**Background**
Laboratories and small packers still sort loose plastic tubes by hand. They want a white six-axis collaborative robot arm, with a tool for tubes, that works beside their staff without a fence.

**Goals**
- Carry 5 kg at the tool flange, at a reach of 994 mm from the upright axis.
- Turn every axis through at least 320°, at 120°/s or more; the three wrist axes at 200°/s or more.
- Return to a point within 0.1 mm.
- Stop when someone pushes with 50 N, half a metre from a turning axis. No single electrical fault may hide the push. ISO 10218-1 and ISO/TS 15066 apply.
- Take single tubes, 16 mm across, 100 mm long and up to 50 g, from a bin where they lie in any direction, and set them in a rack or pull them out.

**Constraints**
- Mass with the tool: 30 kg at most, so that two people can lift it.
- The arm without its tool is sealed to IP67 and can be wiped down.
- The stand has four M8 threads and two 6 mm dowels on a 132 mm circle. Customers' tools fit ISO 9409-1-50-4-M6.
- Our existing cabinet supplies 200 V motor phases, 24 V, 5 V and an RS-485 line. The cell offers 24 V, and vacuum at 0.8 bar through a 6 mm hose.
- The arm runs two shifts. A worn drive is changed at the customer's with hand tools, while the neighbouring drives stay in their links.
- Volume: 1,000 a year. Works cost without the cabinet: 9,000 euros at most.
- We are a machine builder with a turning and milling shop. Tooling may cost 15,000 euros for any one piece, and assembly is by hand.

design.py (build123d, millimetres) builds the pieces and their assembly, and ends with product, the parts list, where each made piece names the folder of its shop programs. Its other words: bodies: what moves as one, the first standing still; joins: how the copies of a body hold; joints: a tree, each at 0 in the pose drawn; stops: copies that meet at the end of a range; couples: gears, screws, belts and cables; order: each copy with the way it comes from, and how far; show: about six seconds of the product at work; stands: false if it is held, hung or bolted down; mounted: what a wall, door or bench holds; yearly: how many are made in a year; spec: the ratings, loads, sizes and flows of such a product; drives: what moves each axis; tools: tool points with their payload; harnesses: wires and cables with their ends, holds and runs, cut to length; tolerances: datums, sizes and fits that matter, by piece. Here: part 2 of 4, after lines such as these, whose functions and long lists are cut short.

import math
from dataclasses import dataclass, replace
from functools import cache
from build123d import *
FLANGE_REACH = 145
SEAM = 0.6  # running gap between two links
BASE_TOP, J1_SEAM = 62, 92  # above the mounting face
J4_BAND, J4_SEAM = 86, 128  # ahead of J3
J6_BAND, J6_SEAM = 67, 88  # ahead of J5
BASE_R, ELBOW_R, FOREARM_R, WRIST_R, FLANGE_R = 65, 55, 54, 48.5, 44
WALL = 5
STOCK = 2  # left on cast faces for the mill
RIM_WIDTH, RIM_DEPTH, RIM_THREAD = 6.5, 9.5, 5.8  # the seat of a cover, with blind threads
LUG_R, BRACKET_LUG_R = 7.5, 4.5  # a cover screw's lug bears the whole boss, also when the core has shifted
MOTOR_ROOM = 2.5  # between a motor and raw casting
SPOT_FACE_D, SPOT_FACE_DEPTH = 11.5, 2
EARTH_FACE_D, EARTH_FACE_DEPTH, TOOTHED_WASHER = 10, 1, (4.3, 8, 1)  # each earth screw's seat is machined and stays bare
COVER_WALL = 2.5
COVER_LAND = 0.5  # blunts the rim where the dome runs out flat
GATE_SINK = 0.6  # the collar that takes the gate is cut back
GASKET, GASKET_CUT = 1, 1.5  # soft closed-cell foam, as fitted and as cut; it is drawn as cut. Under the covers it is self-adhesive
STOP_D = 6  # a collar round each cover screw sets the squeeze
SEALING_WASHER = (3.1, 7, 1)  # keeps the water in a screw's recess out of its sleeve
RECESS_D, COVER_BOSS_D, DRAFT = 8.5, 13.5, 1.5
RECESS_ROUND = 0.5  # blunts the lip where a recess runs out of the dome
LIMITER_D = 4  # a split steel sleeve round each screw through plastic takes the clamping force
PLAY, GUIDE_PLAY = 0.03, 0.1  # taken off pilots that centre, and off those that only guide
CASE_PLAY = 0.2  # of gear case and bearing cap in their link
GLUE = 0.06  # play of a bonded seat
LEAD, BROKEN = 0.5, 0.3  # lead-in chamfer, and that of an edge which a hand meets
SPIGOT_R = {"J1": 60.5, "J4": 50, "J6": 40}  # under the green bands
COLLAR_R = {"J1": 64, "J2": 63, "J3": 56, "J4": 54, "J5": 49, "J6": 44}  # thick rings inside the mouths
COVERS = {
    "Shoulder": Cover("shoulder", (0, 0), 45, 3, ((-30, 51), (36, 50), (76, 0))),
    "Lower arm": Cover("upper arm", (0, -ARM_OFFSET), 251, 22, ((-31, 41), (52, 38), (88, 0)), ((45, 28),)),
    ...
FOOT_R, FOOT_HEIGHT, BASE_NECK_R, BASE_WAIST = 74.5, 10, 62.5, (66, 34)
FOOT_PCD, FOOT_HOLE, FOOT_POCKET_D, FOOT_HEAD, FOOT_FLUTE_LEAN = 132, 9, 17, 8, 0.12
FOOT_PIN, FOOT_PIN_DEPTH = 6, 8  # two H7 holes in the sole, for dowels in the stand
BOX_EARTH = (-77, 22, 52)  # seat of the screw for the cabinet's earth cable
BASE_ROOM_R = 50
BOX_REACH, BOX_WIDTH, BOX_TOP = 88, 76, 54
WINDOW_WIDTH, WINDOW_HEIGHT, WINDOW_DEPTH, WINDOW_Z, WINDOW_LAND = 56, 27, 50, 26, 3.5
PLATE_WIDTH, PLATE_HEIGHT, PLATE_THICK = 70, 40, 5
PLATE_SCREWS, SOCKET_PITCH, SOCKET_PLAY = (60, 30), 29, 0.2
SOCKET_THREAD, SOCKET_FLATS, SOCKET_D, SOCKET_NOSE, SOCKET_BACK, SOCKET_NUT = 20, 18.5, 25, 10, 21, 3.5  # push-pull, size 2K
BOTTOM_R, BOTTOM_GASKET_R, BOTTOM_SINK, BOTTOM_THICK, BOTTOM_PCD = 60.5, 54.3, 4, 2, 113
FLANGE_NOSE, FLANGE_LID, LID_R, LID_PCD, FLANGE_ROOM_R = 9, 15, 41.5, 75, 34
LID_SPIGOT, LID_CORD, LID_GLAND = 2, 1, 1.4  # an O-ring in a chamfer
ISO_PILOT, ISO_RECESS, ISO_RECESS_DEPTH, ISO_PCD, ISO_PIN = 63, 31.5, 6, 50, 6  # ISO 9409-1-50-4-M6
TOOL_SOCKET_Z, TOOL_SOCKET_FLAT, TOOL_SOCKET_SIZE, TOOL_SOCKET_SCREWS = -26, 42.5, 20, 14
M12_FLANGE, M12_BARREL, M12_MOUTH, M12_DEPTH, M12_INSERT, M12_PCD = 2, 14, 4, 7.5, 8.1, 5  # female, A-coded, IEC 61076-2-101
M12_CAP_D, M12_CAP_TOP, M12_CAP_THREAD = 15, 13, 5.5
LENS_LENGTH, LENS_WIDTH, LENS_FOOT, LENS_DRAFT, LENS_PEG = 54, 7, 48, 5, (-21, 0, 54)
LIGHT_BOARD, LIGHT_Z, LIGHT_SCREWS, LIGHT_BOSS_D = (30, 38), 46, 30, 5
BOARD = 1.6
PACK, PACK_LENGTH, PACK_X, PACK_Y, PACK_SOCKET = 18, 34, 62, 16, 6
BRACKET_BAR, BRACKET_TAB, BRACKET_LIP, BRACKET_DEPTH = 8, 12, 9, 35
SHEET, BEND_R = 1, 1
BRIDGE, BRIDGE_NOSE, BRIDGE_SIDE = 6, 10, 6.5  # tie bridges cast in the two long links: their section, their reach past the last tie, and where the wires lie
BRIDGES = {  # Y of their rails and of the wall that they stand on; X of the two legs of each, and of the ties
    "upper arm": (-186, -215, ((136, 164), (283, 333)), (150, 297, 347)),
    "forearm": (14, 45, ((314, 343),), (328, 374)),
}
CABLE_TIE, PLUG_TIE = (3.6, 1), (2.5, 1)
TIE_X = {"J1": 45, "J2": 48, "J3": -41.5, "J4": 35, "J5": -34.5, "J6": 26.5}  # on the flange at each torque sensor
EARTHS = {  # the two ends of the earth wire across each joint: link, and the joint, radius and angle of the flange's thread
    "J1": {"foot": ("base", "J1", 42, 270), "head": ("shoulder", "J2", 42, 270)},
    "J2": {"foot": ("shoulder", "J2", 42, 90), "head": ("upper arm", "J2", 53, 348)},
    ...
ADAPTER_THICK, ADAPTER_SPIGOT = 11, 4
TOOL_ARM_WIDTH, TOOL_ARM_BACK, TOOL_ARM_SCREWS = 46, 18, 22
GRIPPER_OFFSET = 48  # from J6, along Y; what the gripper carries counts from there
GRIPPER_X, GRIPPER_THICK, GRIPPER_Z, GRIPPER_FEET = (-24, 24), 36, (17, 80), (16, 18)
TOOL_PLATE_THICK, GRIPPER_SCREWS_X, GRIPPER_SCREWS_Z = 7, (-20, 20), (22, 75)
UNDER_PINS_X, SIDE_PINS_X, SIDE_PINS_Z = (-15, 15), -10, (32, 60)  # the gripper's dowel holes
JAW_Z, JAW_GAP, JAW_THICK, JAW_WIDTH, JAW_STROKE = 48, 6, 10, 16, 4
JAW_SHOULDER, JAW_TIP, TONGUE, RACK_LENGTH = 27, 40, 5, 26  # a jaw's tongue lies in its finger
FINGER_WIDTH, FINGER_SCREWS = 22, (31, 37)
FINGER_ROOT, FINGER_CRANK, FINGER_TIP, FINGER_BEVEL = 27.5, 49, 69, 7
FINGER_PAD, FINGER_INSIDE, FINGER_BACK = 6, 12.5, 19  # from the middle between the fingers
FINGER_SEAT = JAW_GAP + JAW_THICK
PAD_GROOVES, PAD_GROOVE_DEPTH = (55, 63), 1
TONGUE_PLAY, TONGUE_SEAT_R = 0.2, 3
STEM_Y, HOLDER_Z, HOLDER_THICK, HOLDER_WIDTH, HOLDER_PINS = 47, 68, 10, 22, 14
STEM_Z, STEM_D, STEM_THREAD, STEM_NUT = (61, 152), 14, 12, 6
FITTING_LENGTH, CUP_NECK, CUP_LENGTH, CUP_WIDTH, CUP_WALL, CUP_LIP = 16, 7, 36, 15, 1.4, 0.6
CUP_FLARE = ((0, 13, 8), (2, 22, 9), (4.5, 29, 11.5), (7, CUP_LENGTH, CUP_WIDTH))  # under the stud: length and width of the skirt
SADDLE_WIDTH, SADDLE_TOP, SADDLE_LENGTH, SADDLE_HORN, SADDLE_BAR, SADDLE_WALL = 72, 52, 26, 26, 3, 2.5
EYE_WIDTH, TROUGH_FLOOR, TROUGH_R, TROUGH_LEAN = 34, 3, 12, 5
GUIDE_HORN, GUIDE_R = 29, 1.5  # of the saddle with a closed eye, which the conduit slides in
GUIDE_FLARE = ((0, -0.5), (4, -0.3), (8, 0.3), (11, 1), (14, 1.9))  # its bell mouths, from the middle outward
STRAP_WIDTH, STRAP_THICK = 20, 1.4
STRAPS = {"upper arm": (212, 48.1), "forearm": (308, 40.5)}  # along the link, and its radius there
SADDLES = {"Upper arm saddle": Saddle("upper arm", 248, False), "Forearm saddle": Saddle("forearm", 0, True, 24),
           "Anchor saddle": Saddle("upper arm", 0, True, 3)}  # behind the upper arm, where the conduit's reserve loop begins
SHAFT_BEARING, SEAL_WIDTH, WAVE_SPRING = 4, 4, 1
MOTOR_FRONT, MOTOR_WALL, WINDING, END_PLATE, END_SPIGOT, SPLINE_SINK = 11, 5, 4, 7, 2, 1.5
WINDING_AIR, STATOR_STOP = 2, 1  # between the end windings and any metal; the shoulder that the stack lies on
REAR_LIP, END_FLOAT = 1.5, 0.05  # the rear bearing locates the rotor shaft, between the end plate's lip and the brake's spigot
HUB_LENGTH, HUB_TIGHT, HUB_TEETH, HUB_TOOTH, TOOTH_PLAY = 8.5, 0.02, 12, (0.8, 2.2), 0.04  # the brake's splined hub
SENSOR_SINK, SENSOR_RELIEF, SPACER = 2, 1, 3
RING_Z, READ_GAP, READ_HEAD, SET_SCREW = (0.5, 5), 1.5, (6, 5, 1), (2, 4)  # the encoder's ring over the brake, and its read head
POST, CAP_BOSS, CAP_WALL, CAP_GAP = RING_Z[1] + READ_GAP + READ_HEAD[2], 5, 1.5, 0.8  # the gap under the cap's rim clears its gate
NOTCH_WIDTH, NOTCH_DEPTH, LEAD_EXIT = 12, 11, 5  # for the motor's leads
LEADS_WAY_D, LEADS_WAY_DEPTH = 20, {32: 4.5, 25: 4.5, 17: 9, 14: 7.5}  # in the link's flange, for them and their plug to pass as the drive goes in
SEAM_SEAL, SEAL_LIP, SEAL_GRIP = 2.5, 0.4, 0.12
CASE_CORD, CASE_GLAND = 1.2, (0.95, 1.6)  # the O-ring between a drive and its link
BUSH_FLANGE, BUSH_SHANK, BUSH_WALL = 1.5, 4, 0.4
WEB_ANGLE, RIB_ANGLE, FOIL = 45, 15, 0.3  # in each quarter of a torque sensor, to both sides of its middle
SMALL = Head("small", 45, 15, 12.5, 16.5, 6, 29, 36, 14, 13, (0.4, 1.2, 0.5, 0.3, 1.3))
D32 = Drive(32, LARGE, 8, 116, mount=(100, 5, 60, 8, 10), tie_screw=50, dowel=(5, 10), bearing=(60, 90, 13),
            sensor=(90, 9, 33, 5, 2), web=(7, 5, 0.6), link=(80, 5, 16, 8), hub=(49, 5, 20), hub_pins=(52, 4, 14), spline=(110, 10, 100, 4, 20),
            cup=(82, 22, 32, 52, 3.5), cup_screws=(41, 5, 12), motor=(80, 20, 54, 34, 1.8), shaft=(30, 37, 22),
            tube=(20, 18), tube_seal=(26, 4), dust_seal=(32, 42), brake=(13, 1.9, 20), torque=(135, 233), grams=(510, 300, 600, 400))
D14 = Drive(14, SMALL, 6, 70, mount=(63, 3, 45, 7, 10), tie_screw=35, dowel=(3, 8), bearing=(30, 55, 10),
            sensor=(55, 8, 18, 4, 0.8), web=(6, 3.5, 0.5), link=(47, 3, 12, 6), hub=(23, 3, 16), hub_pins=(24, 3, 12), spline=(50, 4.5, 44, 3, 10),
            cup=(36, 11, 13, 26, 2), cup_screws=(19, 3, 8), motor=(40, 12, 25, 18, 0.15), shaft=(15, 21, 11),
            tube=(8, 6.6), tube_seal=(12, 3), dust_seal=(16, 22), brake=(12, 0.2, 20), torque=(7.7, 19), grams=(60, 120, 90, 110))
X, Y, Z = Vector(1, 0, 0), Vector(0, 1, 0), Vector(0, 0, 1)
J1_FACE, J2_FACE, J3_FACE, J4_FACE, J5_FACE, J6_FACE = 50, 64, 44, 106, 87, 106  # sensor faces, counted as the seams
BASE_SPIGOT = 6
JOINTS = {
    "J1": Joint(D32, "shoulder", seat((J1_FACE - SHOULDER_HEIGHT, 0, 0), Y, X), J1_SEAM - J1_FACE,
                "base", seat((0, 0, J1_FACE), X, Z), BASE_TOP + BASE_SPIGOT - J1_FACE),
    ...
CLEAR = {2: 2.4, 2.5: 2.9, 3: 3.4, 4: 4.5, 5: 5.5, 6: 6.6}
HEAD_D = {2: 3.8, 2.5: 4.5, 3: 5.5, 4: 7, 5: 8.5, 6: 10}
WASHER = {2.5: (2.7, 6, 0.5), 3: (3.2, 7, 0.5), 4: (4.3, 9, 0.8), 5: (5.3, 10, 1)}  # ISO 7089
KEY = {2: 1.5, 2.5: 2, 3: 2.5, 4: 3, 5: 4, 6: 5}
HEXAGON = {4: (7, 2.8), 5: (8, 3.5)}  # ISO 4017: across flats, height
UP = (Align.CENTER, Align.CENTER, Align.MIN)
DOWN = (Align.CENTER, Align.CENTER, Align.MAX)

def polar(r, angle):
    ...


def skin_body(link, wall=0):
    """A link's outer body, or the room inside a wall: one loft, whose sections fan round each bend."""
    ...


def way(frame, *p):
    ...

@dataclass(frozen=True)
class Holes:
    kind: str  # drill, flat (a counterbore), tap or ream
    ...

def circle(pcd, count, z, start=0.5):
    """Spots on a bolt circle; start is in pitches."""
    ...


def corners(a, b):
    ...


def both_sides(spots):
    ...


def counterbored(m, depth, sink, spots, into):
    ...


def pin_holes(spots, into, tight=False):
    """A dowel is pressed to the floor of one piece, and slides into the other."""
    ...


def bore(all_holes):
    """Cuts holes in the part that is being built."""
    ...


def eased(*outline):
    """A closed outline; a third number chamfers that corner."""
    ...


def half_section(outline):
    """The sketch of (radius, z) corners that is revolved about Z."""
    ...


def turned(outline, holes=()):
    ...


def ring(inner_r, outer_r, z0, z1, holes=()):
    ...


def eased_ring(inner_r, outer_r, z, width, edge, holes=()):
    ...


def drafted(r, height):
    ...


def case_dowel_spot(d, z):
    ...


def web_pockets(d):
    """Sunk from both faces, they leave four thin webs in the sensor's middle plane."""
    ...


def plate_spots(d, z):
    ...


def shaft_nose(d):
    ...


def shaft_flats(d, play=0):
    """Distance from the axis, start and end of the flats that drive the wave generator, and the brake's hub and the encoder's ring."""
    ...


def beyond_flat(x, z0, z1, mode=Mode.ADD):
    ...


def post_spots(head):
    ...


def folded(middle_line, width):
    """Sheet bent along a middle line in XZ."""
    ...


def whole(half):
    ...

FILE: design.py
def lip_seal(shaft_r, bore_r, z, width=SEAL_WIDTH):
    """Drawn free: the lip reaches into what it runs on, the rim into its bore."""
    top, lip, rim = z + width, shaft_r - SEAL_LIP, bore_r + SEAL_GRIP
    return turned(eased((shaft_r + 0.7, z), (rim, z, 0.4), (rim, top, 0.4), (shaft_r + 0.7, top), (lip, top - 1), (lip, top - 1.5)))


@cache
def make_shaft_seal(d):
    return lip_seal(d.shaft[0] / 2, d.shaft[1] / 2, d.motor_z + 1)


@cache
def make_output_seal(d):
    return lip_seal(d.land_r, d.land_r + 4, d.sensor[1] + 1)


@cache
def make_seam_seal(d):
    return lip_seal((d.case_d - CASE_PLAY) / 2, d.case_d / 2 + SEAM_SEAL, -SEAL_WIDTH)


def o_ring(middle_r, cord, z):
    with BuildPart() as piece:
        with Locations((0, 0, z)):
            Torus(middle_r, cord / 2)
    return piece.part


@cache
def make_case_o_ring(d):
    return o_ring((d.case_d - CASE_GLAND[0]) / 2, CASE_CORD, d.motor_z - SPLINE_SINK - CASE_GLAND[1] / 2)


@cache
def make_tube_seal(d):
    """Keeps the gear's grease out of the gap between rotor shaft and cable tube."""
    return lip_seal(d.tube[0] / 2, d.tube_seal[0] / 2, shaft_nose(d), d.tube_seal[1])


@cache
def make_dust_seal(d):
    """Shuts the brake's lining dust off from the encoder."""
    return lip_seal(d.dust_seal[0] / 2, d.dust_seal[1] / 2, d.head_z - SEAL_WIDTH)


@cache
def make_tube_bush(d):
    """Rounds an end of the cable tube for the wires."""
    r, shank, inside = d.tube[0] / 2, d.tube[1] / 2 + 0.04, d.tube[1] / 2 - BUSH_WALL
    with BuildPart() as bush:
        revolve(half_section(eased((inside, -BUSH_SHANK), (shank, -BUSH_SHANK, 0.2), (shank, 0), (r, 0), (r, BUSH_FLANGE), (inside, BUSH_FLANGE))), Axis.Z)
        fillet(bush.edges().group_by(Axis.Z)[-1].sort_by(SortBy.LENGTH)[0], 0.8)
    return bush.part


@cache
def make_stator(d):
    r, inside, z0, z1 = d.motor[0] / 2, d.motor[2] / 2 + 0.5, d.stack_z, d.stack_z + d.motor[1]
    coil = r - STATOR_STOP - WINDING_AIR
    with BuildPart() as stator:
        revolve(half_section(eased((inside + 0.5, z0 - WINDING, 1), (coil, z0 - WINDING, 1), (coil, z0), (r, z0, 0.4), (r, z1), (coil, z1),
                                   (coil, z1 + WINDING, 1), (inside + 0.5, z1 + WINDING, 1), (inside, z1), (inside, z0))), Axis.Z)
        with Locations((d.motor_r - LEAD_EXIT - 2.5, 0, z1 + WINDING - 1.5)):  # the sleeved leads of winding and thermistor are potted in on its end
            Box(5, NOTCH_WIDTH - 4, END_PLATE + WINDING_AIR, align=UP)
        Cylinder(r, d.head_z, align=UP, mode=Mode.INTERSECT)
    return stator.part


@cache
def make_rotor(d):
    return eased_ring(d.motor[3] / 2, d.motor[2] / 2, d.stack_z, d.motor[1], LEAD)


@cache
def make_brake(d):
    """Friction plate with its spigot, armature and coil body, as released; with a seat for the dust seal, a recess for its leads and four posts for the encoder board."""
    hub, spigot, disc, z, tip = d.shaft[1] / 2 - 1, (d.shaft[1] - PLAY) / 2, d.motor_r - 7, d.brake_z, d.hub_z + END_FLOAT
    seal_r, seal_z = d.dust_seal[1] / 2, d.head_z - SEAL_WIDTH
    with BuildPart() as brake:
        revolve(half_section(eased((hub, tip), (spigot, tip, 0.3), (spigot, z), (d.motor_r, z), (d.motor_r, d.head_z), (seal_r, d.head_z, 0.3),
                                   (seal_r, seal_z), (hub, seal_z), (hub, z + 4.1), (disc, z + 4.1), (disc, z + 1.9), (hub, z + 1.9))), Axis.Z)
        with Locations(*((x, y, d.head_z) for x, y in post_spots(d.head))):
            Cylinder(2.5, POST, align=UP)
        with Locations((d.motor_r, 0, d.head_z - 4)):
            Box(2 * LEAD_EXIT, 5, 5, mode=Mode.SUBTRACT)
        bore([brake_threads(d), Holes("drill", CLEAR[2.5], d.brake[0], plate_spots(d, z), Z), Holes("flat", 5.6, 3, plate_spots(d, d.head_z), -Z)])
    return brake.part


def brake_threads(d):
    return Holes("tap", 2.5, 7, [(x, y, d.head_z + POST) for x, y in post_spots(d.head)], -Z)


def hub_root(d):
    return d.shaft[1] / 2 - 1.3 - HUB_TOOTH[0]


def hub_spline(d, play):
    with BuildSketch() as spline:
        Circle(hub_root(d) + play)
        with PolarLocations(hub_root(d), HUB_TEETH):
            Rectangle(4 * HUB_TOOTH[0], HUB_TOOTH[1] + play)
        Circle(hub_root(d) + HUB_TOOTH[0] + play, mode=Mode.INTERSECT)
    return spline.sketch


@cache
def make_brake_hub(d):
    """It is pressed on the shaft up to the rear bearing's inner ring. The dust seal runs on its ground collar."""
    inside, root, tip, top = (d.shaft[0] - 0.5) / 2, hub_root(d) - 0.1, hub_root(d) + HUB_TOOTH[0] + 0.1, d.hub_z + HUB_LENGTH
    collar = d.dust_seal[0] / 2
    with BuildPart() as hub:
        revolve(half_section(eased((inside, d.hub_z, 0.3), (root, d.hub_z), (root, d.hub_z + 1), (tip, d.hub_z + 2), (tip, top, LEAD), (collar, top),
                                   (collar, d.head_z, 0.3), (inside, d.head_z))), Axis.Z)
        beyond_flat(shaft_flats(d)[1][0], d.hub_z + 2, top - LEAD)
        extrude(hub_spline(d, 0), d.head_z, mode=Mode.INTERSECT)
    return hub.part


@cache
def make_brake_disc(d):
    """It floats on the hub's spline, so that the armature clamps it on both faces."""
    with BuildPart() as disc:
        add(ring(0, d.motor_r - 7.5, d.brake_z + 2, d.brake_z + 4))
        extrude(hub_spline(d, TOOTH_PLAY), d.head_z, mode=Mode.SUBTRACT)
    return disc.part


def ring_thread(d):
    return Holes("tap", SET_SCREW[0], d.head.ring_d / 2 - shaft_flats(d)[1][0], [(d.head.ring_d / 2, 0, d.head_z + sum(RING_Z) / 2)], -X)


@cache
def make_encoder_ring(d):
    """Its face carries the reflecting code track, and inside that a two-pole magnet for the turn counter."""
    return ring((d.shaft[0] - 1) / 2, d.head.ring_d / 2, *(d.head_z + z for z in RING_Z), [ring_thread(d)])


@cache
def make_read_head():
    with BuildPart() as chip:
        Box(*READ_HEAD, align=DOWN)
    return chip.part


def gauge_tail(head):
    """The radius at which a bridge's four-pin stack meets the sensor board."""
    return head.amplifier_d / 2 - 2.5


@cache
def make_gauge_foil(d):
    """A flexible ring with a tab down each pocket. It joins eight shear gauges, two on each web, into two bridges with a tail each.
    Each bridge has a gauge on every web, so that tilt and side loads cancel between opposite webs."""
    (_, _, middle, width, _), (pocket, web, _) = d.sensor, d.web
    edge, tail, wall, floor = middle - width / 2, gauge_tail(d.head), middle - pocket / 2 + FOIL, web_pockets(d)[0].depth
    with BuildPart() as foil:
        with BuildSketch(Plane.XY.offset(SENSOR_RELIEF)):
            Circle(edge)
            Circle(edge - 0.9, mode=Mode.SUBTRACT)
            with PolarLocations((edge - 0.5 + tail - 1) / 2, 2, start_angle=135):
                Rectangle(edge - 0.5 - tail + 1, 5)
        extrude(amount=-FOIL)
        with Locations((0, 0, floor)), PolarLocations(wall, 4, start_angle=WEB_ANGLE):
            Box(FOIL, 2, floor - SENSOR_RELIEF, align=(Align.MIN, Align.CENTER, Align.MAX))
            Box(middle - wall, 2, FOIL, align=(Align.MIN, Align.CENTER, Align.MAX))
        with Locations((0, 0, floor)), PolarLocations(middle, 4, start_angle=WEB_ANGLE):
            Box(width - 1.5, web - 0.5, FOIL, align=DOWN)
        with Locations((0, 0, SENSOR_RELIEF)), PolarLocations(tail, 2, start_angle=135):
            Box(2, 5, SPACER, align=DOWN)
    return foil.part


# ================================================================ standard parts
@cache
def make_screw(m, length):
    """ISO 4762."""
    with BuildPart() as screw:
        revolve(half_section(eased((0, -length), (m / 2, -length, 0.12 * m), (m / 2, 0), (HEAD_D[m] / 2, 0), (HEAD_D[m] / 2, m, 0.1 * m), (0, m))), Axis.Z)
        with BuildSketch(Plane.XY.offset(m)):
            RegularPolygon(KEY[m] / 2, 6, major_radius=False)
        extrude(amount=-0.55 * m, mode=Mode.SUBTRACT)
    return screw.part


@cache
def make_button_screw(m, length):
    """ISO 7380."""
    with BuildPart() as screw:
        revolve(half_section(eased((0, -length), (m / 2, -length, 0.12 * m), (m / 2, 0), (0.95 * m, 0), (0.95 * m, 0.1 * m), (0.75 * m, 0.35 * m),
                                   (0.45 * m, 0.55 * m), (0, 0.55 * m))), Axis.Z)
        with BuildSketch(Plane.XY.offset(0.55 * m)):
            RegularPolygon((KEY[m] - 0.5) / 2, 6, major_radius=False)
        extrude(amount=-0.35 * m, mode=Mode.SUBTRACT)
    return screw.part


@cache
def make_hex_screw(m, length):
    """ISO 4017."""
    flats, height = HEXAGON[m]
    with BuildPart() as screw:
        revolve(half_section(eased((0, -length), (m / 2, -length, 0.12 * m), (m / 2, 0), (0.6 * flats, 0, 0.11 * flats), (0.6 * flats, height, 0.11 * flats), (0, height))), Axis.Z)
        with BuildSketch(Plane.XY.offset(height)):
            RegularPolygon(flats / 2, 6, major_radius=False)
        extrude(amount=-height - length, mode=Mode.INTERSECT)
    return screw.part


@cache
def make_set_screw():
    """ISO 4026."""
    m, length = SET_SCREW
    with BuildPart() as screw:
        revolve(half_section(eased((0, -length), (m / 2, -length, 0.12 * m), (m / 2, 0), (0, 0))), Axis.Z)
        with BuildSketch():
            RegularPolygon(0.45, 6, major_radius=False)
        extrude(amount=-0.6 * m, mode=Mode.SUBTRACT)
    return screw.part


@cache
def make_washer(m):
    return ring(WASHER[m][0] / 2, WASHER[m][1] / 2, 0, WASHER[m][2])


@cache
def make_sealing_washer():
    """Steel with a rubber ring bonded in, drawn as one piece"""
    return ring(SEALING_WASHER[0] / 2, SEALING_WASHER[1] / 2, 0, SEALING_WASHER[2])


@cache
def make_toothed_washer():
    """DIN 6797 A, as high as its twisted teeth stand when fitted"""
    hole, outside, height = TOOTHED_WASHER
    with BuildPart() as washer:
        add(ring(hole / 2, outside / 2, 0, height))
        with PolarLocations(outside / 2, 8):
            Box(1.8, 1.2, height, align=UP, mode=Mode.SUBTRACT)
    return washer.part


@cache
def make_limiter(m, length):
    """It springs open in its hole; without its slit"""
    return ring(WASHER[m][0] / 2, LIMITER_D / 2, 0, length)


@cache
def make_tapping_screw():
    return turned([(0, -6.5), (0.2, -6.5), (1.1, -4.7), (1.1, 0), (2.1, 0), (2.1, 1), (1.4, 1.8), (0, 1.8)])


@cache
def make_dowel(d, length):
    return turned(eased((0, 0), (d / 2, 0, 0.3), (d / 2, length, 0.3), (0, length)))


@cache
def make_board_spacer():
    return ring(1.1, 2, 0, SPACER)


# ================================================================ links
def case_side_shape(joint):
    """What is machined where a drive's case sits, in the drive's frame."""
    d, z = joint.drive, joint.case_mouth
    r, back = d.case_d / 2, d.seat_z + d.mount[4]
    return ([(0, z - 1), (r + LEAD + 1, z - 1), (r, z + LEAD), (r, d.seat_z), (d.passage_r, d.seat_z), (d.passage_r, back + 1), (0, back + 1)],
            [Holes("tap", d.mount[1], d.mount[4], circle(d.mount[0], d.count, d.seat_z), Z),
             Holes("ream", d.dowel[0] + 0.02, d.mount[4], case_dowel_spot(d, d.seat_z), Z)])


def sensor_side_shape(joint):
    """What is machined where a link is screwed to a torque sensor, in the drive's frame."""
    d, z = joint.drive, joint.sensor_mouth
    r, seal, flange = d.case_d / 2 + 0.5, d.case_d / 2 + SEAM_SEAL, d.link[3] + SPOT_FACE_DEPTH
    mouth = [(r, z + 1)] if joint.sensor_link == "base" else [(r, z - SEAL_WIDTH), (seal, z - SEAL_WIDTH), (seal, z - LEAD), (seal + LEAD + 1, z + 1)]
    return ([(0, -flange - 1), (d.link_bore_r, -flange - 1), (d.link_bore_r, 0), (d.sensor[0] / 2, 0), (d.sensor[0] / 2, SENSOR_SINK), (r, SENSOR_SINK), *mouth, (0, z + 1)],
            [Holes("drill", CLEAR[d.link[1]], flange, circle(d.link[0], d.count, 0), -Z),
             Holes("ream", d.dowel[0] + 0.02, flange, circle(d.link[0], 1, 0, 0), -Z),
             Holes("flat", SPOT_FACE_D, SPOT_FACE_DEPTH, circle(d.link[0], d.count, -flange), Z, True)])


def flange_back(joint):
    """The drive's z at the inner face of the flange that is screwed to its torque sensor."""
    return -joint.drive.link[3] - SPOT_FACE_DEPTH * (joint.sensor_link != "flange")


def earth_thread(link, name, r, angle):
    """Runs from a machined face through a flange; the screw goes in at its far end, inside the link."""
    j = JOINTS[name]
    if j.case_link == link:
        return Holes("tap", 4, j.drive.mount[4], [(*polar(r, angle), j.drive.seat_z)], Z).placed(j.in_case_link)
    return Holes("tap", 4, SENSOR_SINK - flange_back(j), [(*polar(r, angle), SENSOR_SINK)], -Z).placed(j.in_sensor_link)


def earth_face(link, *where):
    """The flange housing's face is turned, and only masked there."""
    thread = earth_thread(link, *where)
    return Holes("flat", EARTH_FACE_D, EARTH_FACE_DEPTH * (link != "flange"), [list(Vector(thread.spots[0]) + thread.into * thread.depth)], -thread.into, True)


def mouths(link):
    """Frame, machined outline and holes of each joint that a link meets."""
    found = [(j.in_case_link, *case_side_shape(j)) for j in JOINTS.values() if j.case_link == link]
    for name, j in JOINTS.items():
        if j.sensor_link == link:
            outline, holes = sensor_side_shape(j)
            for_tie_plate = Holes("tap", 2.5, SENSOR_SINK - flange_back(j), [(TIE_X[name], y, SENSOR_SINK) for y in (SMALL.posts, -SMALL.posts)], -Z)
            found.append((j.in_sensor_link, outline, [*holes, for_tie_plate]))
    return found


def mouth_holes(link):
    earths = [hole(*spot) for ends in EARTHS.values() for spot in ends.values() if spot[0] == link for hole in (earth_thread, earth_face)]
    return [*(h.placed(frame) for frame, _, holes in mouths(link) for h in holes), *earths]


def leads_ways(link):
    """A scallop in the edge of each motor passage."""
    return [Holes("flat", LEADS_WAY_D, j.drive.mount[4] + 0.5, [(j.drive.motor_r + LEADS_WAY_DEPTH[j.drive.size] - LEADS_WAY_D / 2, 0, j.drive.seat_z)], Z).placed(j.in_case_link)
            for j in JOINTS.values() if j.case_link == link]


def covers_of(link):
    return [cover for cover in COVERS.values() if cover.link == link]


def seat_threads(cover):
    return Holes("tap", 3, RIM_THREAD, [(u, v, 0) for u, v in both_sides(cover.screws + cover.lugs)], -Z, True).placed(cover.frame)


@cache
def dome(cover, wall, height):
    """What lies beyond a cover's plane, in the cover's frame."""
    with BuildPart() as beyond:
        add(cover.frame.inverse() * skin_body(cover.link, wall))
        with Locations((0, 0, height)):
            Box(300, 200, 100, align=UP, mode=Mode.INTERSECT)
    return beyond.part


def outline_on_seat(cover, wall, height=0):
    return dome(cover, wall, height).faces().filter_by(GeomType.PLANE)[0]


@cache
def opening(cover, lug_r, bracket_lugs=()):
    """The window in a cover's seat, with a lug for each thread."""
    with BuildSketch() as window:
        add(outline_on_seat(cover, RIM_WIDTH))
        for threads, r in ((cover.screws, lug_r), (bracket_lugs, BRACKET_LUG_R)):
            for u, v in both_sides(threads):
                SlotCenterPoint((u, v + math.copysign(12, v)) if v else (u + 12, 0), (u, v), 2 * r, mode=Mode.SUBTRACT)
    return window.faces().sort_by(SortBy.AREA)[-1]


def tie_bridges(link):
    """Rails on two legs, in the core's parting. The last runs on under the window, and a plug pair lies on each side of it."""
    y, wall, legs, ties = BRIDGES[link]
    nose = ties[-1] + BRIDGE_NOSE
    with BuildSketch() as bridges:
        for start, stop in (*legs, (legs[-1][0], nose)):
            SlotCenterPoint(((start + stop) / 2, y), (stop, y), BRIDGE)
        with Locations(*((x, (y + wall) / 2) for pair in legs for x in pair)):
            Rectangle(BRIDGE, abs(wall - y))
        with Locations((nose, y)):
            Circle(BRIDGE / 2 + 1.5)
    return bridges.sketch


@cache
def link_room(link):
    """The hollow that the sand core leaves."""
    with BuildPart() as room:
        add(skin_body(link, WALL))
        for cover in covers_of(link):
            with Locations(cover.frame * Pos(0, 0, -RIM_DEPTH)):
                Box(300, 200, 100, align=UP, mode=Mode.SUBTRACT)
            window = cover.frame * Pos(0, 0, -RIM_DEPTH - 1) * opening(cover, LUG_R, cover.lugs)
            extrude(window, RIM_DEPTH + 10, dir=way(cover.frame, 0, 0, 1))
        for name, j in JOINTS.items():
            d, r = j.drive, j.drive.case_d / 2 - STOCK
            outside = COLLAR_R[name]
            if j.case_link == link:
                inside, floor, back = d.passage_r - STOCK, d.seat_z - STOCK, d.seat_z + d.mount[4]
                collar = [(r, j.case_mouth - 1), (outside, j.case_mouth - 1), (outside, back), (inside, back), (inside, floor), (r, floor)]
                add(j.in_case_link * Rot(0, 0, 20) * turned(collar), mode=Mode.SUBTRACT)
            if j.sensor_link == link:
                inside, floor, back = d.link_bore_r - STOCK, SENSOR_SINK + STOCK, -d.link[3] - SPOT_FACE_DEPTH
                collar = [(inside, back), (outside, back), (outside, j.sensor_mouth + 1), (r, j.sensor_mouth + 1), (r, floor), (inside, floor)]
                add(j.in_sensor_link * Rot(0, 0, 20) * turned(collar), mode=Mode.SUBTRACT)
        if link == "elbow":  # the room runs on under the band, up to the J4 flange
            j = JOINTS["J4"]
            add(j.in_sensor_link * ring(0, SPIGOT_R["J4"] - 6, J4_BAND - J4_FACE - 8, -j.drive.link[3] - SPOT_FACE_DEPTH))
            add(j.in_sensor_link * Rot(0, 0, 20) * ring(SPIGOT_R["J4"] - 6, ELBOW_R, J4_BAND - J4_FACE - 6, 0), mode=Mode.SUBTRACT)
        for j in JOINTS.values():  # the lugs keep clear of the two largest motors
            if j.case_link == link and j.drive == D32:
                add(j.in_case_link * Rot(0, 0, 90) * ring(0, D32.motor_r + MOTOR_ROOM, D32.stack_z + WALL, D32.head_z))
        if link in BRIDGES:
            extrude(tie_bridges(link), BRIDGE / 2, both=True, mode=Mode.SUBTRACT)
    return room.part


def band_spigot(link):
    """Radius, start and end along X of the spigot that a link's band sits on."""
    return {"elbow": (SPIGOT_R["J4"], J4_BAND, J4_SEAM - SEAM), "wrist": (SPIGOT_R["J6"], J6_BAND, J6_SEAM - SEAM)}.get(link)


@cache
def make_link(link):
    """A hollow casting with machined mouths and cover seats."""
    with BuildPart() as casting:
        add(skin_body(link))
        if band_spigot(link):
            add(Rot(0, 90, 0) * ring(0, *band_spigot(link)))
        for cover in covers_of(link):
            with Locations(cover.frame):
                Box(300, 200, 100, align=UP, mode=Mode.SUBTRACT)
        add(link_room(link), mode=Mode.SUBTRACT)
        for frame, outline, _ in mouths(link):
            add(frame * turned(outline), mode=Mode.SUBTRACT)
        bore([*mouth_holes(link), *leads_ways(link), *map(seat_threads, covers_of(link))])
    return casting.part


def make_shoulder_housing():
    return make_link("shoulder")


def make_upper_arm():
    return make_link("upper arm")


def make_elbow_housing():
    return make_link("elbow")


def make_forearm():
    return make_link("forearm")


def make_wrist_housing():
    return make_link("wrist")


# ================================================================ covers
@cache
def lens_plug():
    with BuildPart() as plug:
        with BuildSketch(Plane.XY.offset(LENS_FOOT)):
            SlotOverall(LENS_LENGTH, LENS_WIDTH)
        extrude(amount=35, taper=-LENS_DRAFT)
    return plug.part


@cache
def cover_outside(cover):
    """The dome on its land, with its screw recesses."""
    with BuildPart() as outside:
        add(dome(cover, 0, GASKET + COVER_LAND))
        extrude(outline_on_seat(cover, 0, GASKET + COVER_LAND), COVER_LAND, dir=-Z)
        with Locations(*((u, v, GASKET + COVER_WALL) for u, v in both_sides(cover.screws))):
            Cone(RECESS_D / 2, drafted(RECESS_D / 2, 60), 60, align=UP, mode=Mode.SUBTRACT)
            fillet(outside.edges(Select.LAST).filter_by(GeomType.BSPLINE), RECESS_ROUND)
            Cone(LIMITER_D / 2, drafted(LIMITER_D / 2, COVER_WALL), COVER_WALL, align=DOWN, mode=Mode.SUBTRACT)
    return outside.part


@cache
def cover_room(cover):
    with BuildPart() as room:
        add(dome(cover, COVER_WALL, -1))
        with Locations(*((u, v, -2) for u, v in both_sides(cover.screws))):
            Cone(COVER_BOSS_D / 2, drafted(COVER_BOSS_D / 2, 70), 70, align=UP, mode=Mode.SUBTRACT)
        if cover.link == "shoulder":  # two bosses carry the light board
            with Locations(*((0, y, LIGHT_Z + BOARD) for y in (LIGHT_SCREWS / 2, -LIGHT_SCREWS / 2))):
                Cone(LIGHT_BOSS_D / 2, LIGHT_BOSS_D / 2 + 0.5, 30, align=UP, mode=Mode.SUBTRACT)
                Cone(0.9, 0.8, 7, align=UP)
    return room.part


@cache
def cover_stops(cover):
    with BuildPart() as stops:
        with Locations(*both_sides(cover.screws)):
            Cylinder(STOP_D / 2, GASKET, align=UP)
            Cylinder(LIMITER_D / 2, GASKET, align=UP, mode=Mode.SUBTRACT)
        with Locations(cover.screws[0]):
            Cylinder(STOP_D / 2, GATE_SINK, align=UP, mode=Mode.SUBTRACT)
    return stops.part


@cache
def make_cover(name):
    cover = COVERS[name]
    with BuildPart() as shell:
        add(cover_outside(cover))
        add(cover_room(cover), mode=Mode.SUBTRACT)
        add(cover_stops(cover))
        if cover.link == "shoulder":
            add(lens_plug(), mode=Mode.SUBTRACT)
    return shell.part


@cache
def make_gasket(name):
    cover = COVERS[name]
    with BuildPart() as gasket:
        with BuildSketch():
            add(outline_on_seat(cover, 0))
            add(opening(cover, COVER_BOSS_D / 2), mode=Mode.SUBTRACT)
            with Locations(*both_sides(cover.screws)):
                Circle(STOP_D / 2 + 0.1, mode=Mode.SUBTRACT)
        extrude(amount=GASKET_CUT)
    return gasket.part


@cache
def make_status_lens():
    cover = COVERS["Shoulder"]
    with BuildPart() as lens:
        add(lens_plug())
        add(dome(cover, COVER_WALL, -1), mode=Mode.SUBTRACT)
        with Locations(LENS_PEG):  # takes the gate
            Cone(1, drafted(1, 20), 20, align=UP)
        add(dome(cover, 0, GASKET), mode=Mode.INTERSECT)
    return lens.part


@cache
def make_light_board():
    with BuildPart() as board:
        Box(*LIGHT_BOARD, BOARD, align=UP)
        bore([Holes("drill", 2.7, BOARD, circle(LIGHT_SCREWS, 2, 0), Z)])
    return board.part


# ================================================================ batteries, in the lower arm cover's frame
def bracket_plan(tab_end):
    """Half of the outline from above: an ear, the bar and a tab."""
    (u, v), back = COVERS["Lower arm"].lugs[0], PACK_X + PACK / 2
    bar, inner, outer = back - BEND_R - 2, PACK_Y - BRACKET_TAB / 2, PACK_Y + BRACKET_TAB / 2
    return [(bar - BRACKET_BAR, inner), (u - 3.5, v - 3.5), (u - 3.5, v + 3.5), (u + 3.5, v + 3.5), (bar, outer), (tab_end, outer), (tab_end, inner), (bar, inner)]


@cache
def make_battery_bracket():
    """Two tabs fold down behind the packs and in under them; the harness passes between."""
    back, floor = PACK_X + PACK / 2 + SHEET / 2, -BRACKET_DEPTH - SHEET / 2
    with BuildPart() as bracket:
        add(folded([(0, SHEET / 2), (back, SHEET / 2), (back, floor), (back - BRACKET_LIP, floor)], 80))
        with BuildSketch(Plane.XY.offset(SHEET)):
            Polygon(*whole(bracket_plan(back + SHEET)), align=None)
            with Locations(*both_sides(COVERS["Lower arm"].lugs)):
                Circle(CLEAR[3] / 2, mode=Mode.SUBTRACT)
        extrude(amount=floor - 2 * SHEET, mode=Mode.INTERSECT)
        with BuildSketch(Plane.XY.offset(-5)):
            Rectangle(200, 100)
            with Locations((0, PACK_Y), (0, -PACK_Y)):
                Rectangle(200, BRACKET_TAB, mode=Mode.SUBTRACT)
        extrude(amount=floor, mode=Mode.SUBTRACT)
    return bracket.part

@cache
def make_battery_pack():
    with BuildPart() as pack:
        Box(PACK, PACK, PACK_LENGTH, align=DOWN)
        fillet(pack.edges(), 3)
        with Locations((-PACK / 2, 0, -PACK_SOCKET)):  # mouth of a JST PH socket
            Box(9.4, 6, 4.7, mode=Mode.SUBTRACT)
    return pack.part


@cache
def make_cable_tie():
    """Round a pack and the tab behind it; without its head"""
    width, thick = CABLE_TIE
    with BuildPart() as tie:
        with BuildSketch():
            with Locations((SHEET / 2, 0)):
                RectangleRounded(PACK + SHEET + 2 * thick, PACK + 2 * thick, 3 + thick)
                RectangleRounded(PACK + SHEET, PACK, 3, mode=Mode.SUBTRACT)
        extrude(amount=width / 2, both=True)
    return tie.part


# ================================================================ base
def base_outside():
    """The flared foot with the connector box at its back, as cast."""
    with BuildPart() as body:
        with BuildSketch(Plane.XZ):
            with BuildLine():
                toe = (drafted(FOOT_R, -FOOT_HEIGHT), FOOT_HEIGHT)
                Polyline((BASE_NECK_R, BASE_TOP), (0, BASE_TOP), (0, 0), (FOOT_R, 0), toe)
                ThreePointArc(toe, BASE_WAIST, (BASE_NECK_R, BASE_TOP))
            make_face()
        revolve(axis=Axis.Z)
        with BuildSketch():
            with Locations((-(BOX_REACH + 2 * STOCK) / 2, 0)):
                RectangleRounded(BOX_REACH + 2 * STOCK, BOX_WIDTH, 5)
        extrude(amount=BOX_TOP, taper=DRAFT)
    return body.part


def base_holes():
    return [*mouth_holes("base"),
            Holes("drill", FOOT_HOLE, FOOT_HEIGHT, circle(FOOT_PCD, 4, 0), Z),
            Holes("ream", FOOT_PIN + 0.01, FOOT_PIN_DEPTH, circle(FOOT_PCD, 2, 0), Z, True),
            Holes("tap", 3, 7, bottom_spots(BOTTOM_SINK), Z, True),
            Holes("flat", SPOT_FACE_D, BOX_TOP - BOX_EARTH[2], [(*BOX_EARTH[:2], BOX_TOP)], -Z, True), Holes("tap", 4, 7, [BOX_EARTH], -Z, True),
            Holes("tap", 4, 8.5, [(-BOX_REACH, y, WINDOW_Z + z) for y, z in corners(*PLATE_SCREWS)], X, True)]


BASE_CEILING = J1_FACE - D32.link[3] - SPOT_FACE_DEPTH


def bolt_flute():
    """A pocket for the head and washer of an M8 bolt, which runs out upward in the flare."""
    with BuildPart() as flute:
        with BuildSketch(Plane.XY.offset(FOOT_HEIGHT + FOOT_HEAD)) as pocket:
            SlotCenterPoint((FOOT_POCKET_D, 0), (0, 0), FOOT_POCKET_D)
        extrude(pocket.sketch, -FOOT_HEAD)
        extrude(pocket.sketch, BASE_TOP, dir=(FOOT_FLUTE_LEAN, 0, 1))
    return flute.part


@cache
def make_base():
    j, flute = JOINTS["J1"], bolt_flute()
    with BuildPart() as base:
        add(base_outside())
        add(ring(0, SPIGOT_R["J1"], BASE_TOP, BASE_TOP + BASE_SPIGOT))
        Cone(drafted(BASE_ROOM_R, BASE_CEILING), BASE_ROOM_R, BASE_CEILING, align=UP, mode=Mode.SUBTRACT)
        Cylinder(BOTTOM_R, BOTTOM_SINK, align=UP, mode=Mode.SUBTRACT)
        Cylinder(BOTTOM_GASKET_R, BOTTOM_SINK + GASKET, align=UP, mode=Mode.SUBTRACT)
        add(j.in_sensor_link * turned(sensor_side_shape(j)[0]), mode=Mode.SUBTRACT)
        split(bisect_by=Plane.YZ.offset(-BOX_REACH))
        for grown, depth in ((0, WINDOW_DEPTH), (2 * WINDOW_LAND, GASKET)):  # the window, and its gasket's recess
            with BuildSketch(Plane.YZ.offset(-BOX_REACH)):
                with Locations((0, WINDOW_Z)):
                    SlotOverall(WINDOW_WIDTH + grown, WINDOW_HEIGHT + grown)
            extrude(amount=depth, mode=Mode.SUBTRACT)
        with PolarLocations(FOOT_PCD / 2, 4, start_angle=45):
            add(flute, mode=Mode.SUBTRACT)
        bore(base_holes())
    return base.part


def bottom_spots(z=0):
    return circle(BOTTOM_PCD, 6, z)


@cache
def make_bottom_plate():
    return ring(0, BOTTOM_R - 0.3, 0, BOTTOM_THICK, [Holes("drill", CLEAR[3], BOTTOM_THICK, bottom_spots(), Z)])


@cache
def make_bottom_gasket():
    return ring(BASE_ROOM_R, BOTTOM_GASKET_R - 0.1, 0, GASKET_CUT)


def connector_plate_holes():
    return [Holes("drill", CLEAR[4], PLATE_THICK, [(x, y, PLATE_THICK) for x, y in corners(*PLATE_SCREWS)], -Z)]


def socket_section(play):
    """Two flats keep a socket from turning in the plate."""
    with BuildSketch() as section:
        Circle((SOCKET_THREAD + play) / 2)
        Rectangle(2 * SOCKET_THREAD, SOCKET_FLATS + play, mode=Mode.INTERSECT)
    return section.sketch


@cache
def make_connector_plate():
    with BuildPart() as plate:
        Box(PLATE_WIDTH, PLATE_HEIGHT, PLATE_THICK, align=UP)
        for side in (1, -1):
            extrude(Pos(side * SOCKET_PITCH / 2, 0) * socket_section(SOCKET_PLAY), PLATE_THICK, mode=Mode.SUBTRACT)
        bore(connector_plate_holes())
    return plate.part


@cache
def make_connector_gasket():
    with BuildPart() as gasket:
        with BuildSketch():
            SlotOverall(WINDOW_WIDTH + 2 * WINDOW_LAND - 0.2, WINDOW_HEIGHT + 2 * WINDOW_LAND - 0.2)
            SlotOverall(WINDOW_WIDTH, WINDOW_HEIGHT, mode=Mode.SUBTRACT)
        extrude(amount=GASKET_CUT)
    return gasket.part


@cache
def make_base_socket():
    """It goes in from behind the plate, so that it comes and goes with its harness. Its flange carries the seal."""
    with BuildPart() as socket:
        revolve(half_section([(0, -SOCKET_BACK), (8.5, -SOCKET_BACK), (8.5, -4), (SOCKET_D / 2, -4), (SOCKET_D / 2, 0), (0, 0)]), Axis.Z)
        extrude(socket_section(0), SOCKET_NOSE)
        Cylinder(8, SOCKET_NOSE, align=UP, mode=Mode.SUBTRACT)
    return socket.part


@cache
def make_socket_nut():
    with BuildPart() as nut:
        with BuildSketch():
            Circle(SOCKET_D / 2)
            Rectangle(SOCKET_D - 2, SOCKET_D, mode=Mode.INTERSECT)
            Circle(SOCKET_THREAD / 2, mode=Mode.SUBTRACT)
        extrude(amount=SOCKET_NUT)
    return nut.part


def band_shape(joint):
    inside = SPIGOT_R[joint] + GLUE / 2
    if joint == "J1":  # flares from the base to the shoulder, and carries the seam seal
        top, clear, seal = J1_SEAM - SEAM - BASE_TOP, D32.case_d / 2 + 0.5, D32.case_d / 2 + SEAM_SEAL
        return eased((inside, 0, 0.3), (BASE_NECK_R, 0, BROKEN), (BASE_NECK_R + 0.5, top / 3), (BASE_R, top - 3), (BASE_R, top, BROKEN), (seal, top, LEAD),
                     (seal, top - SEAL_WIDTH), (clear, top - SEAL_WIDTH), (clear, BASE_SPIGOT + 0.5), (inside, BASE_SPIGOT + 0.5)), []
    top, r0, r1 = (J4_SEAM - SEAM - J4_BAND, ELBOW_R, FOREARM_R) if joint == "J4" else (J6_SEAM - SEAM - J6_BAND, FLANGE_R, FLANGE_R)
    return eased((inside, 0, LEAD), (r0, 0, BROKEN), (r0, top / 3), (r1, top, BROKEN), (inside, top)), []


@cache
def make_band(joint):
    return turned(*band_shape(joint))


# ================================================================ flange unit
LID_PIN = circle(LID_PCD, 6, -FLANGE_LID)[:1]  # clocks the tool flange to J6


def flange_housing_shape():
    d, mouth, face = D14, J6_SEAM - FLANGE_REACH, J6_FACE - FLANGE_REACH
    clear, seal, back = d.case_d / 2 + 0.5, d.case_d / 2 + SEAM_SEAL, face + d.link[3]
    holes = [h for h in mouth_holes("flange") if h.kind != "flat"]
    holes += [Holes("tap", 3, 7, circle(LID_PCD, 6, -FLANGE_LID, 0), -Z, True), pin_holes(LID_PIN, -Z, tight=True)]
    for side in (1, -1):
        y = side * TOOL_SOCKET_FLAT
        holes += [Holes("drill", M12_BARREL, 10, [(0, y, TOOL_SOCKET_Z)], Y * -side),
                  Holes("tap", 2.5, 5, [(x, y, TOOL_SOCKET_Z + z) for x, z in corners(TOOL_SOCKET_SCREWS, TOOL_SOCKET_SCREWS)], Y * -side, True)]
    return eased((seal, mouth, LEAD), (FLANGE_R, mouth, 0.3), (FLANGE_R, -FLANGE_NOSE, 1), (LID_R, -FLANGE_NOSE, 0.3), (LID_R, -FLANGE_LID), (FLANGE_ROOM_R, -FLANGE_LID, LID_GLAND),
                 (FLANGE_ROOM_R, back), (d.link_bore_r, back), (d.link_bore_r, face), (d.sensor[0] / 2, face), (d.sensor[0] / 2, face - SENSOR_SINK, 0.3),
                 (clear, face - SENSOR_SINK), (clear, mouth + SEAL_WIDTH), (seal, mouth + SEAL_WIDTH)), holes


@cache
def make_flange_housing():
    outline, holes = flange_housing_shape()
    with BuildPart() as housing:
        revolve(half_section(outline), Axis.Z)
        with Locations(*((0, side * (TOOL_SOCKET_FLAT + 5), TOOL_SOCKET_Z) for side in (1, -1))):
            Box(2 * FLANGE_R, 10, TOOL_SOCKET_SIZE + 1, mode=Mode.SUBTRACT)
        bore(holes)
    return housing.part


def tool_flange_shape():
    """The face is ISO 9409-1-50-4-M6."""
    lid, pilot, spigot, back = LID_R - PLAY, (ISO_PILOT - PLAY) / 2, FLANGE_ROOM_R - GUIDE_PLAY / 2, -FLANGE_LID - LID_SPIGOT
    return (eased((0, back), (spigot, back, 0.3), (spigot, -FLANGE_LID), (lid, -FLANGE_LID, LEAD), (lid, -FLANGE_NOSE), (pilot, -FLANGE_NOSE),
                  (pilot, 0, LEAD), (ISO_RECESS / 2, 0, LEAD), (ISO_RECESS / 2, -ISO_RECESS_DEPTH), (0, -ISO_RECESS_DEPTH)),
            [Holes("tap", 6, 9.5, circle(ISO_PCD, 4, 0, 0), -Z, True), Holes("ream", ISO_PIN + 0.01, 7, circle(ISO_PCD, 1, 0, 5 / 8), -Z, True),
             *counterbored(3, FLANGE_LID - FLANGE_NOSE, 3.2, circle(LID_PCD, 6, -FLANGE_NOSE, 0), -Z), pin_holes(LID_PIN, Z)])


@cache
def make_tool_flange():
    return turned(*tool_flange_shape())


@cache
def make_flange_o_ring():
    inset = LID_GLAND * (1 - math.sqrt(0.5))
    return o_ring(FLANGE_ROOM_R + inset, LID_CORD, -FLANGE_LID - inset)


@cache
def make_tool_socket():
    """Female M12 socket on a square flange, which carries the seal: a thread in the barrel, and a keyed insert with four contact holes."""
    floor = M12_MOUTH - M12_DEPTH
    with BuildPart() as socket:
        with BuildSketch():
            RectangleRounded(TOOL_SOCKET_SIZE, TOOL_SOCKET_SIZE, 3)
            with Locations(*corners(TOOL_SOCKET_SCREWS, TOOL_SOCKET_SCREWS)):
                Circle(CLEAR[2.5] / 2, mode=Mode.SUBTRACT)
        extrude(amount=M12_FLANGE)
        add(ring(0, (M12_BARREL - SOCKET_PLAY) / 2, -7, M12_MOUTH))
        with BuildSketch(Plane.XY.offset(floor)):
            Circle(6)
            Circle(M12_INSERT / 2, mode=Mode.SUBTRACT)
            with PolarLocations(M12_PCD / 2, 4, start_angle=45):
                Circle(0.6)
            with Locations((M12_INSERT / 2, 0)):
                Circle(0.8)
        extrude(amount=M12_DEPTH, mode=Mode.SUBTRACT)
    return socket.part


@cache
def make_socket_cap():
    """A screw plug, hollow for the socket's insert."""
    inside, tip, r = M12_INSERT / 2 + 0.3, M12_MOUTH - M12_CAP_THREAD, M12_CAP_D / 2
    return turned(eased((inside, tip), (6, tip, LEAD), (6, M12_MOUTH), (r, M12_MOUTH), (r, M12_CAP_TOP, 1), (0, M12_CAP_TOP), (0, M12_MOUTH + 1), (inside, M12_MOUTH + 1)))


# ================================================================ tool
PLATE_Y = GRIPPER_THICK / 2
PLATE_OUT = PLATE_Y + TOOL_PLATE_THICK
RACK_X = GRIPPER_X[1] - 12
HOLDER_MIDDLE = HOLDER_Z + HOLDER_THICK / 2
# Two dowels locate each face between the flange and the cup
ADAPTER_PINS = circle(TOOL_ARM_SCREWS, 2, ADAPTER_THICK)
UNDER_PINS = [(x, 0, GRIPPER_Z[0]) for x in UNDER_PINS_X]
SIDE_PINS = [(SIDE_PINS_X, PLATE_Y, z) for z in SIDE_PINS_Z]
END_PINS = [(side * HOLDER_PINS / 2, PLATE_OUT, HOLDER_MIDDLE) for side in (1, -1)]


def arm_spots(z):
    return [(x, y, z) for x, y in corners(TOOL_ARM_SCREWS, TOOL_ARM_SCREWS)]


def gripper_feet(middle, z):
    return [(x, middle + y, z) for x, y in corners(*GRIPPER_FEET)]


def gripper_spots(y):
    return [(x, y, z) for x in GRIPPER_SCREWS_X for z in GRIPPER_SCREWS_Z]


def tool_adapter_shape():
    """Mates with ISO 9409-1-50-4-M6."""
    spigot = (ISO_RECESS - PLAY) / 2
    return (eased((0, -ADAPTER_SPIGOT), (spigot, -ADAPTER_SPIGOT, LEAD), (spigot, 0), (ISO_PILOT / 2, 0, LEAD), (ISO_PILOT / 2, ADAPTER_THICK, 0.3), (0, ADAPTER_THICK)),
            [*counterbored(6, ADAPTER_THICK, 6.5, circle(ISO_PCD, 4, ADAPTER_THICK, 0), -Z),
             Holes("ream", ISO_PIN - 0.02, ADAPTER_THICK, circle(ISO_PCD, 1, ADAPTER_THICK, 5 / 8), -Z), Holes("tap", 4, 7.5, arm_spots(ADAPTER_THICK), -Z, True),
             pin_holes(ADAPTER_PINS, -Z, tight=True)])


@cache
def make_tool_adapter():
    return turned(*tool_adapter_shape())


def tool_arm_holes():
    return [Holes("drill", CLEAR[4], GRIPPER_Z[0] - ADAPTER_THICK, arm_spots(GRIPPER_Z[0]) + gripper_feet(GRIPPER_OFFSET, GRIPPER_Z[0]), -Z),
            pin_holes(ADAPTER_PINS, Z), pin_holes(UNDER_PINS, -Z, tight=True).placed(Pos(0, GRIPPER_OFFSET))]


@cache
def make_tool_arm():
    with BuildPart() as arm:
        with Locations((0, -TOOL_ARM_BACK, ADAPTER_THICK)):
            Box(TOOL_ARM_WIDTH, TOOL_ARM_BACK + GRIPPER_OFFSET + PLATE_Y, GRIPPER_Z[0] - ADAPTER_THICK, align=(Align.CENTER, Align.MIN, Align.MIN))
        bore(tool_arm_holes())
    return arm.part


def tool_plate_holes():
    return [Holes("drill", CLEAR[3], TOOL_PLATE_THICK, gripper_spots(PLATE_Y), Y), *counterbored(4, TOOL_PLATE_THICK, 4.2, [(0, PLATE_Y, HOLDER_MIDDLE)], Y),
            pin_holes(SIDE_PINS, Y, tight=True), pin_holes(END_PINS, -Y)]


@cache
def make_tool_plate():
    with BuildPart() as plate:
        with Locations((0, PLATE_Y + TOOL_PLATE_THICK / 2, GRIPPER_Z[0])):
            Box(GRIPPER_X[1] - GRIPPER_X[0], TOOL_PLATE_THICK, GRIPPER_Z[1] - GRIPPER_Z[0], align=UP)
        bore(tool_plate_holes())
    return plate.part


def stem_holder_holes():
    return [Holes("drill", STEM_THREAD + 0.2, HOLDER_THICK, [(0, STEM_Y, HOLDER_Z + HOLDER_THICK)], -Z),
            Holes("tap", 4, 10, [(0, PLATE_OUT, HOLDER_MIDDLE)], Y, True), pin_holes(END_PINS, Y, tight=True)]


@cache
def make_stem_holder():
    length = STEM_Y + HOLDER_WIDTH / 2 - PLATE_OUT
    with BuildPart() as holder:
        with Locations((0, PLATE_OUT + length / 2, HOLDER_Z)):
            Box(HOLDER_WIDTH, length, HOLDER_THICK, align=UP)
        bore(stem_holder_holes())
    return holder.part


STEM_SHOULDER = HOLDER_Z + HOLDER_THICK + STEM_NUT + 3


def suction_stem_shape():
    """The vacuum passes through it; both ends are tapped M5."""
    z0, z1 = STEM_Z
    return (eased((2.1, z0), (STEM_THREAD / 2, z0, 0.7), (STEM_THREAD / 2, STEM_SHOULDER), (STEM_D / 2, STEM_SHOULDER + 0.5), (STEM_D / 2, z1, LEAD), (2.1, z1)),
            [Holes("tap", 5, 7, [(0, 0, z0)], Z), Holes("tap", 5, 7, [(0, 0, z1)], -Z)])


@cache
def make_suction_stem():
    return turned(*suction_stem_shape())


@cache
def make_stem_nut():
    with BuildPart() as nut:
        with BuildSketch():
            RegularPolygon(9, 6, major_radius=False)
            Circle(STEM_THREAD / 2, mode=Mode.SUBTRACT)
        extrude(amount=STEM_NUT)
    return nut.part


@cache
def make_push_in_fitting():
    with BuildPart() as fitting:
        with BuildSketch():
            RegularPolygon(5.5, 6, major_radius=False)
            Circle(1.2, mode=Mode.SUBTRACT)
        extrude(amount=6)
        revolve(half_section([(1.2, -4), (2.5, -4), (2.5, 0), (5.3, 0), (5.3, FITTING_LENGTH - 3), (1.2, FITTING_LENGTH - 3)]), Axis.Z)
    return fitting.part


@cache
def make_fitting_collar():
    return ring(3, 5.8, FITTING_LENGTH - 3, FITTING_LENGTH)


@cache
def make_cup_stud():
    with BuildPart() as stud:
        with BuildSketch():
            RegularPolygon(5, 6, major_radius=False)
            Circle(1.2, mode=Mode.SUBTRACT)
        extrude(amount=CUP_NECK)
        add(ring(1.2, 2.5, -5, 0))
    return stud.part


@cache
def make_suction_cup():
    """A thin oval skirt that flares to its lip, and lies along a tube."""
    edge = CUP_NECK + CUP_FLARE[-1][0]
    hollow = [*((z + CUP_WALL, length - CUP_WALL, width - CUP_WALL) for z, length, width in CUP_FLARE[:-1]),
              (CUP_FLARE[-1][0] + CUP_LIP, CUP_LENGTH - 2 * CUP_LIP, CUP_WIDTH - 2 * CUP_LIP)]
    with BuildPart() as cup:
        with BuildSketch(Plane.XY.offset(edge)):
            Ellipse(CUP_LENGTH / 2, CUP_WIDTH / 2)
        extrude(amount=CUP_LIP)
        for rows, mode in ((CUP_FLARE, Mode.ADD), (hollow, Mode.SUBTRACT)):
            for z, length, width in rows:
                with BuildSketch(Plane.XY.offset(CUP_NECK + z)):
                    Ellipse(length / 2, width / 2)
            loft(mode=mode)
        Cylinder(1.2, edge, align=UP, mode=Mode.SUBTRACT)
    return cup.part


def gripper_threads():
    return [Holes("tap", 3, 7, gripper_spots(PLATE_Y), -Y), Holes("tap", 4, 8, gripper_feet(0, GRIPPER_Z[0]), Z)]


def jaw_threads():
    return Holes("tap", 3, TONGUE, [(x, 0, JAW_GAP + JAW_THICK) for x in FINGER_SCREWS], -Z)


def jaw_section(play):
    """The jaw runs in a T-slot."""
    with BuildSketch() as section:
        with Locations((GRIPPER_X[1] - 7, 0)):
            Rectangle(6 + play, JAW_WIDTH + 5 + play)
            Rectangle(JAW_TIP - GRIPPER_X[1] + 7, JAW_WIDTH + play, align=(Align.MIN, Align.CENTER))
    return section.sketch


@cache
def make_gripper():
    with BuildPart() as body:
        with Locations((sum(GRIPPER_X) / 2, 0, GRIPPER_Z[0])):
            Box(GRIPPER_X[1] - GRIPPER_X[0], GRIPPER_THICK, GRIPPER_Z[1] - GRIPPER_Z[0], align=UP)
        chamfer(body.edges().filter_by(Axis.X), 1.5)
        for side in (1, -1):
            extrude(Pos(0, 0, JAW_Z + side * (JAW_GAP + JAW_THICK / 2)) * jaw_section(0.1), JAW_THICK / 2 + JAW_STROKE, both=True, mode=Mode.SUBTRACT)
        with Locations((RACK_X, 0, JAW_Z)):
            Box(4, 16, 2 * (JAW_GAP + JAW_THICK + JAW_STROKE), mode=Mode.SUBTRACT)
        bore([*gripper_threads(), pin_holes(UNDER_PINS, Z), pin_holes(SIDE_PINS, -Y)])
    return body.part


@cache
def make_gripper_jaw():
    with BuildPart() as jaw:
        extrude(Pos(0, 0, JAW_GAP) * jaw_section(0), JAW_THICK)
        with Locations((JAW_SHOULDER, 0, JAW_GAP)):
            Box(JAW_TIP - JAW_SHOULDER, JAW_WIDTH, JAW_THICK - TONGUE, align=(Align.MIN, Align.CENTER, Align.MIN), mode=Mode.SUBTRACT)
        with Locations((RACK_X, 5, JAW_GAP + JAW_THICK)):  # its rack runs on behind the other jaw
            Box(3, 4, RACK_LENGTH, align=DOWN)
            Box(3, 4, JAW_THICK, align=(Align.MIN, Align.CENTER, Align.MAX))
        bore([jaw_threads()])
    return jaw.part


FINGER_OUTLINE = eased((FINGER_ROOT, FINGER_INSIDE), (FINGER_CRANK, FINGER_INSIDE), (FINGER_CRANK, FINGER_PAD), (FINGER_TIP, FINGER_PAD),
                       (FINGER_TIP, FINGER_BACK, FINGER_BEVEL), (FINGER_ROOT, FINGER_BACK))


def finger_holes():
    return [Holes("drill", CLEAR[3], FINGER_BACK - FINGER_SEAT, [(x, 0, FINGER_SEAT) for x in FINGER_SCREWS], Z)]


@cache
def make_finger():
    """A slim shank with a seat for the jaw's tongue, cranked inward to a grooved pad; the back of its tip is bevelled."""
    with BuildPart() as finger:
        extrude(half_section(FINGER_OUTLINE), FINGER_WIDTH / 2, both=True)
        with BuildSketch(Plane.XY.offset(FINGER_INSIDE)):
            RectangleRounded(2 * (JAW_TIP + TONGUE_SEAT_R), JAW_WIDTH + TONGUE_PLAY, TONGUE_SEAT_R)
        extrude(amount=FINGER_SEAT - FINGER_INSIDE, mode=Mode.SUBTRACT)
        with BuildSketch(Plane.XZ):
            with Locations(*((x, FINGER_PAD) for x in PAD_GROOVES)):
                RegularPolygon(PAD_GROOVE_DEPTH, 4)
        extrude(amount=FINGER_WIDTH / 2, both=True, mode=Mode.SUBTRACT)
        bore(finger_holes())
    return finger.part


# ================================================================ conduit saddles: the link runs along Z, the conduit lies at +Y
@cache
def make_strap(link):
    """It runs round the link, and at each saddle under the bars and over the eye."""
    with BuildPart() as strap:
        with BuildSketch() as section:
            Circle(STRAPS[link][1])
            for s in (s for s in SADDLES.values() if s.link == link):
                lip, y = EYE_WIDTH / 2 + SADDLE_WALL, s.foot + SADDLE_BAR
                x = math.sqrt(s.r ** 2 - y ** 2)
                Polygon((x, y), (lip, s.top), (-lip, s.top), (-x, y), rotation=s.turn, align=None)
            inside = section.sketch
            offset(amount=STRAP_THICK)
            add(inside, mode=Mode.SUBTRACT)
        extrude(amount=STRAP_WIDTH / 2, both=True)
    return strap.part


def saddle_eye(s, grown=0):
    """A trough with leaning sides and a round floor."""
    depth = s.top - s.r - TROUGH_FLOOR + grown
    with BuildSketch() as eye:
        with Locations((0, s.top - depth / 2)):
            Trapezoid(EYE_WIDTH + 2 * grown, depth, 90 - TROUGH_LEAN, rotation=180)
        fillet(eye.vertices().group_by(Axis.Y)[0], TROUGH_R + grown)
    return eye.sketch


def guide_slot(s, grown):
    """The trough under a roof."""
    with BuildSketch() as slot:
        add(saddle_eye(s, grown))
        split(bisect_by=Plane.XZ.offset(SADDLE_WALL - grown - s.top))
        fillet(slot.vertices().group_by(Axis.Y)[-1], GUIDE_R + grown)
    return slot.sketch


def guide_way(s, side):
    """One half of a guide's slot; it flares like a bell, so that the conduit bends over no edge."""
    with BuildPart() as half:
        loft([Pos(0, 0, side * z) * guide_slot(s, flare) for z, flare in GUIDE_FLARE], ruled=True)
    return half.part
